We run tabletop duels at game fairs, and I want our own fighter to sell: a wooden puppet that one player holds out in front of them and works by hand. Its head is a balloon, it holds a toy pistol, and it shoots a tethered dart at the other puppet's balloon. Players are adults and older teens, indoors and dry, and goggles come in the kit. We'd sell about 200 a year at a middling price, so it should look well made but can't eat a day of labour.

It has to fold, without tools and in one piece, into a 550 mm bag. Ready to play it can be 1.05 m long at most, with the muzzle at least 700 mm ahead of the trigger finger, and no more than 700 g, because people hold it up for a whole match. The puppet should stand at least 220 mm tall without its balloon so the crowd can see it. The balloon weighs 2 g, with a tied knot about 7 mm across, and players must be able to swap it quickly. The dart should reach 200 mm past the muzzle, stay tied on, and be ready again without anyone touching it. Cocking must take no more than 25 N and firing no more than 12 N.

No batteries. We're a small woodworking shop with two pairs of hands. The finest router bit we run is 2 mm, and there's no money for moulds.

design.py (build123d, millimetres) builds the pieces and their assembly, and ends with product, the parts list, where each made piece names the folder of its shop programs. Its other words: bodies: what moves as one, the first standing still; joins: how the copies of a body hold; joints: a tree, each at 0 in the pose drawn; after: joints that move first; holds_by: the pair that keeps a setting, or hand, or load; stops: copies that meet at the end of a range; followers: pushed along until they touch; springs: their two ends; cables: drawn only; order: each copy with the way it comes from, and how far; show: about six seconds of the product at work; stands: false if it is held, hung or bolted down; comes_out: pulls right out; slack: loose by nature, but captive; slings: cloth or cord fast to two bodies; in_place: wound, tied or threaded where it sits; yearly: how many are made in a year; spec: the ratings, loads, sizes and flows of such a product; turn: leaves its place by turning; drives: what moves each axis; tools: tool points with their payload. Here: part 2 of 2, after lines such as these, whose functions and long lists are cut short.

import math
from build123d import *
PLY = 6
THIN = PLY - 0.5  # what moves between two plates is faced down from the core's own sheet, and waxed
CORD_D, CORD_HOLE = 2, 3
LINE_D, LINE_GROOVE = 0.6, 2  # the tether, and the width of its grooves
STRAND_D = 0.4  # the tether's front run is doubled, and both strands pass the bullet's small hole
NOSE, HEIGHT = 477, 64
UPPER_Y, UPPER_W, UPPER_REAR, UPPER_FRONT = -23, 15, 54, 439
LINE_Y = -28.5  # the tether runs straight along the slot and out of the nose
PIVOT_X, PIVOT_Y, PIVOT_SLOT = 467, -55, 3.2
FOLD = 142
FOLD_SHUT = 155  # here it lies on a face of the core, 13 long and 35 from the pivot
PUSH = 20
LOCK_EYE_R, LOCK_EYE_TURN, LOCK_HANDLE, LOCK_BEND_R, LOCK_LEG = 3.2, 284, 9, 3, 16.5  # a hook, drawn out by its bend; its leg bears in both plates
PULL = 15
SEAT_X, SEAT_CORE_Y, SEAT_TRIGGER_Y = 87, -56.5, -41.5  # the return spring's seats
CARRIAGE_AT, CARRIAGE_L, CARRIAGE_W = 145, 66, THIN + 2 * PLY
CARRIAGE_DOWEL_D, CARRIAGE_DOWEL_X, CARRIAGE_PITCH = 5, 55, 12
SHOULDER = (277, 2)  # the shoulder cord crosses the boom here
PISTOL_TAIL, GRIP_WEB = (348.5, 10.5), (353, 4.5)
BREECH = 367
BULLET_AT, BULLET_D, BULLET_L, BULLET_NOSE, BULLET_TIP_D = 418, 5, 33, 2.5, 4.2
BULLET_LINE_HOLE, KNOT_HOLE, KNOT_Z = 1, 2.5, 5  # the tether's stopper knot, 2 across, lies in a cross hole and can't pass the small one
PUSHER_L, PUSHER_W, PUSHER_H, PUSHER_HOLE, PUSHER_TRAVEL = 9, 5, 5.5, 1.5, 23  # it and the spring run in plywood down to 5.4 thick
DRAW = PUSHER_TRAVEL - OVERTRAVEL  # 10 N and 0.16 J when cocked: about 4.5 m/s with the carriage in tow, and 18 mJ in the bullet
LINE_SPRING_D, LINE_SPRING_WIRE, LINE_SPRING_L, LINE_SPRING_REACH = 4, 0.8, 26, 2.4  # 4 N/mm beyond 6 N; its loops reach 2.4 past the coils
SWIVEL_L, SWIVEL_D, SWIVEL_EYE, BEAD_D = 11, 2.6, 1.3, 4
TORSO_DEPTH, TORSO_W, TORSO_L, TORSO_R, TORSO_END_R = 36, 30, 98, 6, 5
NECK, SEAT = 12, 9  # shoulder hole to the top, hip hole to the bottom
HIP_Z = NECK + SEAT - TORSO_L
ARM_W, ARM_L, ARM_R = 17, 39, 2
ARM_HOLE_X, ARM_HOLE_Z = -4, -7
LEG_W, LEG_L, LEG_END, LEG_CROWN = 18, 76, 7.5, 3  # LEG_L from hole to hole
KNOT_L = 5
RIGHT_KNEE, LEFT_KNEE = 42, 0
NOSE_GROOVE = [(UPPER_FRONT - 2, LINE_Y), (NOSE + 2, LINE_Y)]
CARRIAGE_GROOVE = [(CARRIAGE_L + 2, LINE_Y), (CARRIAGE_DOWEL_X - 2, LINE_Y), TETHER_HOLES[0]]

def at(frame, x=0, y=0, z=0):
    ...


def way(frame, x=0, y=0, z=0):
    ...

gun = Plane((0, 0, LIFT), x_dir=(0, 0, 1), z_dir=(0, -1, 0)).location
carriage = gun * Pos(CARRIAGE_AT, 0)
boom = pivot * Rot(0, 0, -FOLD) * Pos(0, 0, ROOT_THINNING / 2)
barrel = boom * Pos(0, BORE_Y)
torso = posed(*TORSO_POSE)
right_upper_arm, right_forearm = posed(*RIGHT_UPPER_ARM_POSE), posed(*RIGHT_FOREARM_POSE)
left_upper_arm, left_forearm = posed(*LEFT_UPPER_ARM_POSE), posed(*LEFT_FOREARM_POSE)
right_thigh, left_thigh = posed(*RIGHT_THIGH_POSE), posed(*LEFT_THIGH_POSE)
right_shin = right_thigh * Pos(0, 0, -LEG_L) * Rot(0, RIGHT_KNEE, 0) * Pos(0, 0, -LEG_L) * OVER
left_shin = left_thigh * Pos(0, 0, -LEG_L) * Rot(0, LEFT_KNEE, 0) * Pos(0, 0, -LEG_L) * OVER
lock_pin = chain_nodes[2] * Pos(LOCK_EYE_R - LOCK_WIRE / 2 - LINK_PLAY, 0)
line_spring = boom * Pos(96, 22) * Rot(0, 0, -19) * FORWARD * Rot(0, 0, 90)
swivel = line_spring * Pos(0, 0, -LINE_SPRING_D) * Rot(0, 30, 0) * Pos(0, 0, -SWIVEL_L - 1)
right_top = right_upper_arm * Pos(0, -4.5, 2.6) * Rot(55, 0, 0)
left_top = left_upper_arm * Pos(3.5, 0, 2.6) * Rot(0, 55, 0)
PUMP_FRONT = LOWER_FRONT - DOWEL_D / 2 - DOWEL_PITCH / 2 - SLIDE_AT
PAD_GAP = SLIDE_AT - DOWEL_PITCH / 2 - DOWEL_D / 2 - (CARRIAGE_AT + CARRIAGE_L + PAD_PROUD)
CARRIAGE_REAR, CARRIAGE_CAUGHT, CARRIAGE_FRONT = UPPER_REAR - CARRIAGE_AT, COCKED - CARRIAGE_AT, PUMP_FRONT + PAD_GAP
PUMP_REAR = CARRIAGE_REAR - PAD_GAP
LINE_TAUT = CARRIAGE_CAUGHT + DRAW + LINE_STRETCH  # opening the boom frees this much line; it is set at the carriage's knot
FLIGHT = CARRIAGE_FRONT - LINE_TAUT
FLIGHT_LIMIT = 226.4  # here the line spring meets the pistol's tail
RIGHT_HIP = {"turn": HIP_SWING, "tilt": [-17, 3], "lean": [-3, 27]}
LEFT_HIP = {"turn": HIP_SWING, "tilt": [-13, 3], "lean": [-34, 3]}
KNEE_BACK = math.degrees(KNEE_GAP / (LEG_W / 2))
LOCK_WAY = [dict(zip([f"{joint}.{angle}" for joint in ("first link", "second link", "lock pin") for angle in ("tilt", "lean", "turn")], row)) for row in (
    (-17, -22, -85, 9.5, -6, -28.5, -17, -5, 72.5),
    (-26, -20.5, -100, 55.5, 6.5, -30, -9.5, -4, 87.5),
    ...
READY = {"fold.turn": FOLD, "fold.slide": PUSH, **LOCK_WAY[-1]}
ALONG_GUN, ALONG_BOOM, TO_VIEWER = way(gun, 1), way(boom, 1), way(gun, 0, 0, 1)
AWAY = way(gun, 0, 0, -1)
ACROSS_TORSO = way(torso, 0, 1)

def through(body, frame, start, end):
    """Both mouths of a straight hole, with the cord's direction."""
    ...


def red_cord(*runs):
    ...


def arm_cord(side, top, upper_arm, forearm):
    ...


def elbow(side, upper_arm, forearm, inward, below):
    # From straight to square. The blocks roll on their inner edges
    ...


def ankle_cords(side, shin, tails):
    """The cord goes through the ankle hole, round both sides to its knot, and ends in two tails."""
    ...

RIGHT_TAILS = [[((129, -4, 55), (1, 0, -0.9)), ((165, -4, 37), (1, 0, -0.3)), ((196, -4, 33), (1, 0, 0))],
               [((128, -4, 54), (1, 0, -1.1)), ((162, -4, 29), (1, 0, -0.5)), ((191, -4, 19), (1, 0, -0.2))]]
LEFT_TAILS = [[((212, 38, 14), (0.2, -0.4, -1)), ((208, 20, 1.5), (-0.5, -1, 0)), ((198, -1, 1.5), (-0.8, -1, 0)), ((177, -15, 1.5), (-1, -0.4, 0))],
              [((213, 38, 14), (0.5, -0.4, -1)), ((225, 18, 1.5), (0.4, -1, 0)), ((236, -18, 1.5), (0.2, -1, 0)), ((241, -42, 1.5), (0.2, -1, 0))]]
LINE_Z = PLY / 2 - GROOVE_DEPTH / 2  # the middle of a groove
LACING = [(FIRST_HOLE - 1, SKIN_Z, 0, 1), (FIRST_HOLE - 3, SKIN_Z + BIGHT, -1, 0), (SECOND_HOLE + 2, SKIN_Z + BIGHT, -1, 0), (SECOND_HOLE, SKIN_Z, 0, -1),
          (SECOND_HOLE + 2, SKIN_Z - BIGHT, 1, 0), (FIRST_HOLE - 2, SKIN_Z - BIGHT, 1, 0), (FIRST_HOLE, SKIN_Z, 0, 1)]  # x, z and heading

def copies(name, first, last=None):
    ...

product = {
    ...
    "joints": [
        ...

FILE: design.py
        {"name": "lock pin", "type": "ball", "on": "second link", "moves": "lock pin", "at": at(lock_pin, -LOCK_EYE_R), "axis": [1, 0, 0], "slack": True},
        {"name": "pusher", "type": "slide", "on": "boom", "moves": "pusher", "at": at(barrel, BULLET_AT), "axis": ALONG_BOOM, "range": [-PUSHER_TRAVEL, 0]},
        {"name": "bullet", "type": "slide", "on": "boom", "moves": "bullet", "at": at(barrel, BULLET_AT), "axis": ALONG_BOOM, "range": [-PUSHER_TRAVEL, FLIGHT_LIMIT],
         "after": READY, "comes_out": True, "holds_by": "load"},
        # Torso and shoulders swing on their cord until blocks meet or a wrist cord is taut
        {"name": "torso", "type": "ball", "on": "boom", "moves": "torso", "at": at(torso, 0, -TORSO_W / 2), "axis": ACROSS_TORSO, "slack": True},
        {"name": "right shoulder", "type": "ball", "on": "boom", "moves": "right upper arm", "at": at(right_upper_arm, ARM_HOLE_X, ARM_W / 2, ARM_HOLE_Z), "axis": ALONG_BOOM, "slack": True},
        {"name": "left shoulder", "type": "ball", "on": "torso", "moves": "left upper arm", "at": at(torso, 0, TORSO_W / 2 + CORD_D), "axis": ACROSS_TORSO, "slack": True},
        # An elbow has its whole range only with the hand untied and the arm swung out; tied, it gives a few degrees
        {**elbow("right", right_upper_arm, right_forearm, ARM_W / 2, 0), "after": {"right shoulder.tilt": -20}},
        {**elbow("left", left_upper_arm, left_forearm, 5, 2), "after": {"left shoulder.lean": -20, "left shoulder.turn": -25}},
        {"name": "right hip", "type": "ball", "on": "torso", "moves": "right thigh", "at": at(right_thigh, 0, LEG_W / 2), "axis": ACROSS_TORSO, "range": RIGHT_HIP, "slack": True},
        {"name": "left hip", "type": "ball", "on": "torso", "moves": "left thigh", "at": at(left_thigh, 0, -LEG_W / 2), "axis": ACROSS_TORSO, "range": LEFT_HIP, "slack": True},
        # A knee's pin is cord, so it also wobbles a little
        {"name": "right knee", "type": "hinge", "on": "right thigh", "moves": "right shin", "at": at(right_thigh, 0, 0, -LEG_L), "axis": way(right_thigh, 0, 1),
         "range": [-RIGHT_KNEE - KNEE_BACK, 90 - RIGHT_KNEE + KNEE_BACK], "slack": True},
        {"name": "left knee", "type": "hinge", "on": "left thigh", "moves": "left shin", "at": at(left_thigh, 0, 0, -LEG_L), "axis": way(left_thigh, 0, 1),
         "range": [-LEFT_KNEE - KNEE_BACK, 90 - LEFT_KNEE + KNEE_BACK], "slack": True},
    ],
    "followers": [{"joint": "pusher", "between": ["Pusher-1", "Bullet-1"], "toward": 1}, {"joint": "trigger", "between": ["Trigger-1", "Carriage runner-1"], "toward": -1}],
    "slings": [["Right wrist cord-1", "right forearm", "boom"], ["Left wrist cord-1", "left forearm", "boom"]],  # the wrists
    "stops": [
        {"joint": "pump", "at": PUMP_FRONT, "between": ["Slide dowel-4", "Core-1"]},
        {"joint": "pump", "at": PUMP_REAR, "between": ["Slide dowel-1", "Carriage pad-1"]},
        {"joint": "carriage", "at": CARRIAGE_FRONT, "between": ["Carriage pad-1", "Slide dowel-1"]},
        {"joint": "carriage", "at": CARRIAGE_REAR, "between": ["Carriage runner-1", "Core-1"]},
        *[{"joint": "trigger", "at": end, "between": ["Trigger-1", "Core-1"]} for end in (0, PULL)],
        *[{"joint": "pusher", "at": end, "between": ["Pusher-1", "Barrel top-1"]} for end in (-PUSHER_TRAVEL, 0)],
        {"joint": "fold.turn", "at": FOLD - FOLD_SHUT, "between": ["Boom-1", "Core-1"]},
        {"joint": "bullet", "at": -PUSHER_TRAVEL, "between": ["Bullet-1", "Pusher-1"]},
        {"joint": "bullet", "at": FLIGHT_LIMIT, "between": ["Line spring-1", "Barrel top-1"]},
    ],
    "springs": [
        {"copy": "Trigger spring-1", "from": ["controller", at(gun, SEAT_X, SEAT_CORE_Y)], "to": ["trigger", at(gun, SEAT_X, SEAT_TRIGGER_Y)]},
        {"copy": "Launch spring-1", "from": ["boom", at(barrel, BREECH)], "to": ["pusher", at(barrel, BULLET_AT - PUSHER_L)]},
    ],
    # Nothing is electric. The tether is braided polyethylene that bears 300 N. It makes a round turn through both holes of the carriage, and is set and
    # tied on the carriage's left face. Its front run is two thinner strands, so that one holds if the other parts. They are tied to both loops of the line spring, with 5 of slack inside the coils: the spring never
    # takes more than 26 N, and the boom can't be drawn out to fold while the gun is cocked. Should the rear run part, the spring stops at the pistol's tail.
    # The last knot lies on a shoulder in the bullet. Either run can be renewed from outside
    "cables": [
        {"d": LINE_D, "finish": "black plastic", "through": [
            *[["carriage", at(carriage, x, UPPER_Y, z), way(carriage, dx, 0, dz)] for x, z, dx, dz in LACING],
            ["carriage", at(carriage, *Vector(CARRIAGE_GROOVE[2]).add(CARRIAGE_GROOVE[1]).multiply(0.5).add((0, 0, THIN / 4))), way(carriage, *Vector(CARRIAGE_GROOVE[1]).sub(CARRIAGE_GROOVE[2]))],
            *through("carriage", carriage, (CARRIAGE_DOWEL_X, LINE_Y, THIN / 4), (CARRIAGE_L, LINE_Y, THIN / 4)),
            *through("controller", gun, (*NOSE_GROOVE[0], LINE_Z), (NOSE, LINE_Y, LINE_Z)),
            ["controller", at(gun, NOSE + 3, LINE_Y - 4, LINE_Z), way(gun, 0, -1)],
            ["controller", at(gun, NOSE + 2, PIVOT_Y), way(gun, -0.2, -1)],
            *through("bullet", swivel, (0, 0, -1.5 * BEAD_D), (0, 0, 0))]},
        *[{"d": STRAND_D, "finish": "black plastic", "through": [
            ["bullet", at(swivel, 0, beside, SWIVEL_L), way(swivel, 0, 0, 1)],
            *through("bullet", line_spring, (0, beside, -LINE_SPRING_REACH), (0, beside, LINE_SPRING_L)),
            ["bullet", at(line_spring, 0, beside, LINE_SPRING_L + LINE_SPRING_REACH), ALONG_BOOM],
            *through("boom", barrel, (PISTOL_TAIL[0] - 2, 0, 0.1 + beside), (BREECH, 0, 0.1 + beside)),
            *through("pusher", barrel, (BULLET_AT - PUSHER_L, 0, beside), (BULLET_AT, 0, beside)),
            ["bullet", at(barrel, BULLET_AT + KNOT_Z, 0, beside), ALONG_BOOM]]} for beside in (-STRAND_D / 2, STRAND_D / 2)],
        red_cord(through("right upper arm", right_upper_arm, (ARM_HOLE_X, -ARM_W / 2 - KNOT_L, ARM_HOLE_Z), (ARM_HOLE_X, ARM_W / 2, ARM_HOLE_Z)),
                 through("boom", boom, (*SHOULDER, PLY / 2), (*SHOULDER, -PLY / 2)),
                 through("torso", torso, (0, -TORSO_W / 2, 0), (0, TORSO_W / 2, 0)),
                 through("left upper arm", left_upper_arm, (ARM_HOLE_X, -ARM_W / 2, ARM_HOLE_Z), (ARM_HOLE_X, ARM_W / 2 + KNOT_L, ARM_HOLE_Z))),
        red_cord(arm_cord("right", right_top, right_upper_arm, right_forearm)),
        red_cord(arm_cord("left", left_top, left_upper_arm, left_forearm)),
        red_cord(through("right thigh", right_thigh, (0, -LEG_W / 2 - KNOT_L, 0), (0, LEG_W / 2, 0)),
                 through("torso", torso, (0, -TORSO_W / 2, HIP_Z), (0, TORSO_W / 2, HIP_Z)),
                 through("left thigh", left_thigh, (0, -LEG_W / 2, 0), (0, LEG_W / 2 + KNOT_L, 0))),
        *ankle_cords("right", right_shin, RIGHT_TAILS), *ankle_cords("left", left_shin, LEFT_TAILS),
    ],
    # Cords and tether are threaded with a wire needle; line spring, swivel and bead are tied in rather than laid on
    "order": [
        {"put": ["Left side-1"]},
        {"put": ["Lock sleeve-1"], "from": TO_VIEWER, "travel": 10},
        {"put": ["Core-1"], "from": TO_VIEWER, "travel": 20},
        {"put": copies("Pin", 5) + ["Trigger pin-1"], "from": TO_VIEWER, "travel": 30},
        {"put": ["Trigger-1"], "from": TO_VIEWER, "travel": 20},
        {"put": ["Trigger spring-1"], "from": TO_VIEWER, "travel": 20},
        {"group": "carriage", "steps": [
            {"put": ["Carriage side-2"]},
            {"put": ["Carriage dowel-1"], "from": TO_VIEWER, "travel": 20},
            {"put": ["Carriage runner-1"], "from": TO_VIEWER, "travel": 20},
            {"put": ["Carriage side-1"], "from": TO_VIEWER, "travel": 20},
            {"put": ["Carriage pad-1"], "from": ALONG_GUN, "travel": 10}]},
        {"put": ["@carriage"], "from": TO_VIEWER, "travel": 30},
        {"put": ["Right side-1"], "from": TO_VIEWER, "travel": 20},
        {"group": "left cheek", "steps": [
            {"put": ["Spacer-1"]},
            {"put": ["Spacer-2"], "from": TO_VIEWER, "travel": 10},
            {"put": ["Spacer-3"], "from": TO_VIEWER, "travel": 10},
            {"put": ["Spacer veneer-1"], "from": TO_VIEWER, "travel": 10},
            {"put": ["Spacer veneer-2"], "from": AWAY, "travel": 10},
            {"put": ["Left cheek-1"], "from": AWAY, "travel": 10},
            {"put": copies("Slide screw", 3, 4), "from": AWAY, "travel": 20},
            {"put": copies("Slide dowel", 4), "from": TO_VIEWER, "travel": 35}]},
        {"put": ["@left cheek"], "from": AWAY, "travel": 35},
        {"put": ["Cheek-1"], "from": TO_VIEWER, "travel": 15},
        {"put": copies("Slide screw", 2), "from": TO_VIEWER, "travel": 20},
        {"group": "pistol", "steps": [
            {"put": ["Pistol side-2"]},
            {"put": copies("Pin", 6, 9), "from": TO_VIEWER, "travel": 25},
            {"put": ["Boom-1"], "from": TO_VIEWER, "travel": 20},
            {"put": ["Barrel top-1"], "from": TO_VIEWER, "travel": 20},
            {"put": ["Pusher-1"], "from": TO_VIEWER, "travel": 20},
            {"put": ["Launch spring-1"], "from": TO_VIEWER, "travel": 20},
            {"put": ["Pistol side-1"], "from": TO_VIEWER, "travel": 20}]},
        {"put": ["@pistol"], "from": ALONG_BOOM, "travel": 50},
        {"put": ["Pivot washer-1"], "from": TO_VIEWER, "travel": 10},
        {"put": ["Chain hanger-1"], "from": TO_VIEWER, "travel": 10},
        {"put": ["Pivot screw-1"], "from": TO_VIEWER, "travel": 30},
        {"put": ["Pivot washer-2"], "from": AWAY, "travel": 10},
        {"put": ["Pivot nut-1"], "from": AWAY, "travel": 10},
        {"put": ["Lock pin-1"], "from": TO_VIEWER, "travel": 30},
        *[{"put": [link], "in_place": "opened"} for link in copies("Chain link", 2)],
        {"put": ["Torso-1"], "from": AWAY, "travel": 30},
        {"put": ["Upper arm-1"], "from": TO_VIEWER, "travel": 30},
        {"put": ["Upper arm-2"], "from": AWAY, "travel": 30},
        {"put": ["Forearm-1"], "from": TO_VIEWER, "travel": 30},
        {"put": ["Forearm-2"], "from": AWAY, "travel": 30},
        {"put": ["Right leg block-1"], "from": way(torso, 0, -1), "travel": 30},
        {"put": ["Left leg block-1"], "from": ACROSS_TORSO, "travel": 30},
        {"put": ["Right leg block-2"], "from": way(right_thigh, 0, -1), "travel": 30},
        {"put": ["Left leg block-2"], "from": way(left_thigh, 0, 1), "travel": 30},
        {"put": ["Right wrist cord-1", "Left wrist cord-1"], "in_place": "tied"},
        {"put": copies("Knee cord", 2) + copies("Knot", 10), "in_place": "tied"},
        {"put": ["Line spring-1"], "from": TO_VIEWER, "travel": 20},
        {"put": ["Swivel-1"], "from": TO_VIEWER, "travel": 20},
        {"put": ["Bead-1"], "from": TO_VIEWER, "travel": 20},
        {"group": "bullet", "steps": [{"put": ["Bullet-1"]}, {"put": ["Point-1"], "from": ALONG_BOOM, "travel": 30}]},
        {"put": ["@bullet"], "from": ALONG_BOOM, "travel": 30},
    ],
    "show": [
        # Open the boom, push it home and pin it
        {"move": {"fold.turn": FOLD, "right hip.turn": 25, "right knee": -25, "left knee": 35}, "seconds": 1.3},
        {"move": {"fold.slide": PUSH, **LOCK_WAY[0]}, "seconds": 0.3},
        *[{"move": step, "seconds": 0.1, "steady": True} for step in LOCK_WAY[1:]],
        # Pump: the carriage rides over the claw, and its tether draws the bullet in against the spring
        {"move": {"pump": -PAD_GAP}, "seconds": 0.1, "steady": True},
        {"move": {"pump": LINE_TAUT - PAD_GAP, "carriage": LINE_TAUT}, "seconds": 0.3, "steady": True},
        {"move": {"pump": PUMP_REAR, "carriage": CARRIAGE_REAR, "bullet": -PUSHER_TRAVEL}, "seconds": 0.4, "steady": True},
        {"move": {"pump": PUMP_FRONT, "carriage": CARRIAGE_CAUGHT, "bullet": -DRAW,
                  "torso.turn": 15, "left shoulder.turn": -15, "right hip.turn": -40, "right knee": 35, "left hip.turn": 45, "left knee": 5}, "seconds": 0.9},
        # Fire
        {"move": {"trigger": PULL}, "seconds": 0.3},
        {"move": {"carriage": LINE_TAUT, "bullet": 0}, "seconds": 0.1, "steady": True},
        {"move": {"carriage": CARRIAGE_FRONT, "bullet": FLIGHT}, "seconds": 0.4, "steady": True},
        {"move": {"trigger": 0, "torso.turn": 0, "left shoulder.turn": 0, "right shoulder.turn": 10, "right elbow.turn": 4, "left elbow.turn": 3,
                  "right hip.turn": 45, "right knee": -35, "left hip.turn": -20, "left knee": 75}, "seconds": 1.2},
    ],
    "drives": [],  # the player's hands work every axis
    "tools": [{"on": "Torso-1", "at": at(torso, 0, 0, NECK), "payload_kg": 0.002}],
    "spec": {"grams": 630, "loads": [{"joint": "pump", "newtons": 25}, {"joint": "trigger", "newtons": 12}]},
    "stands": False,
}
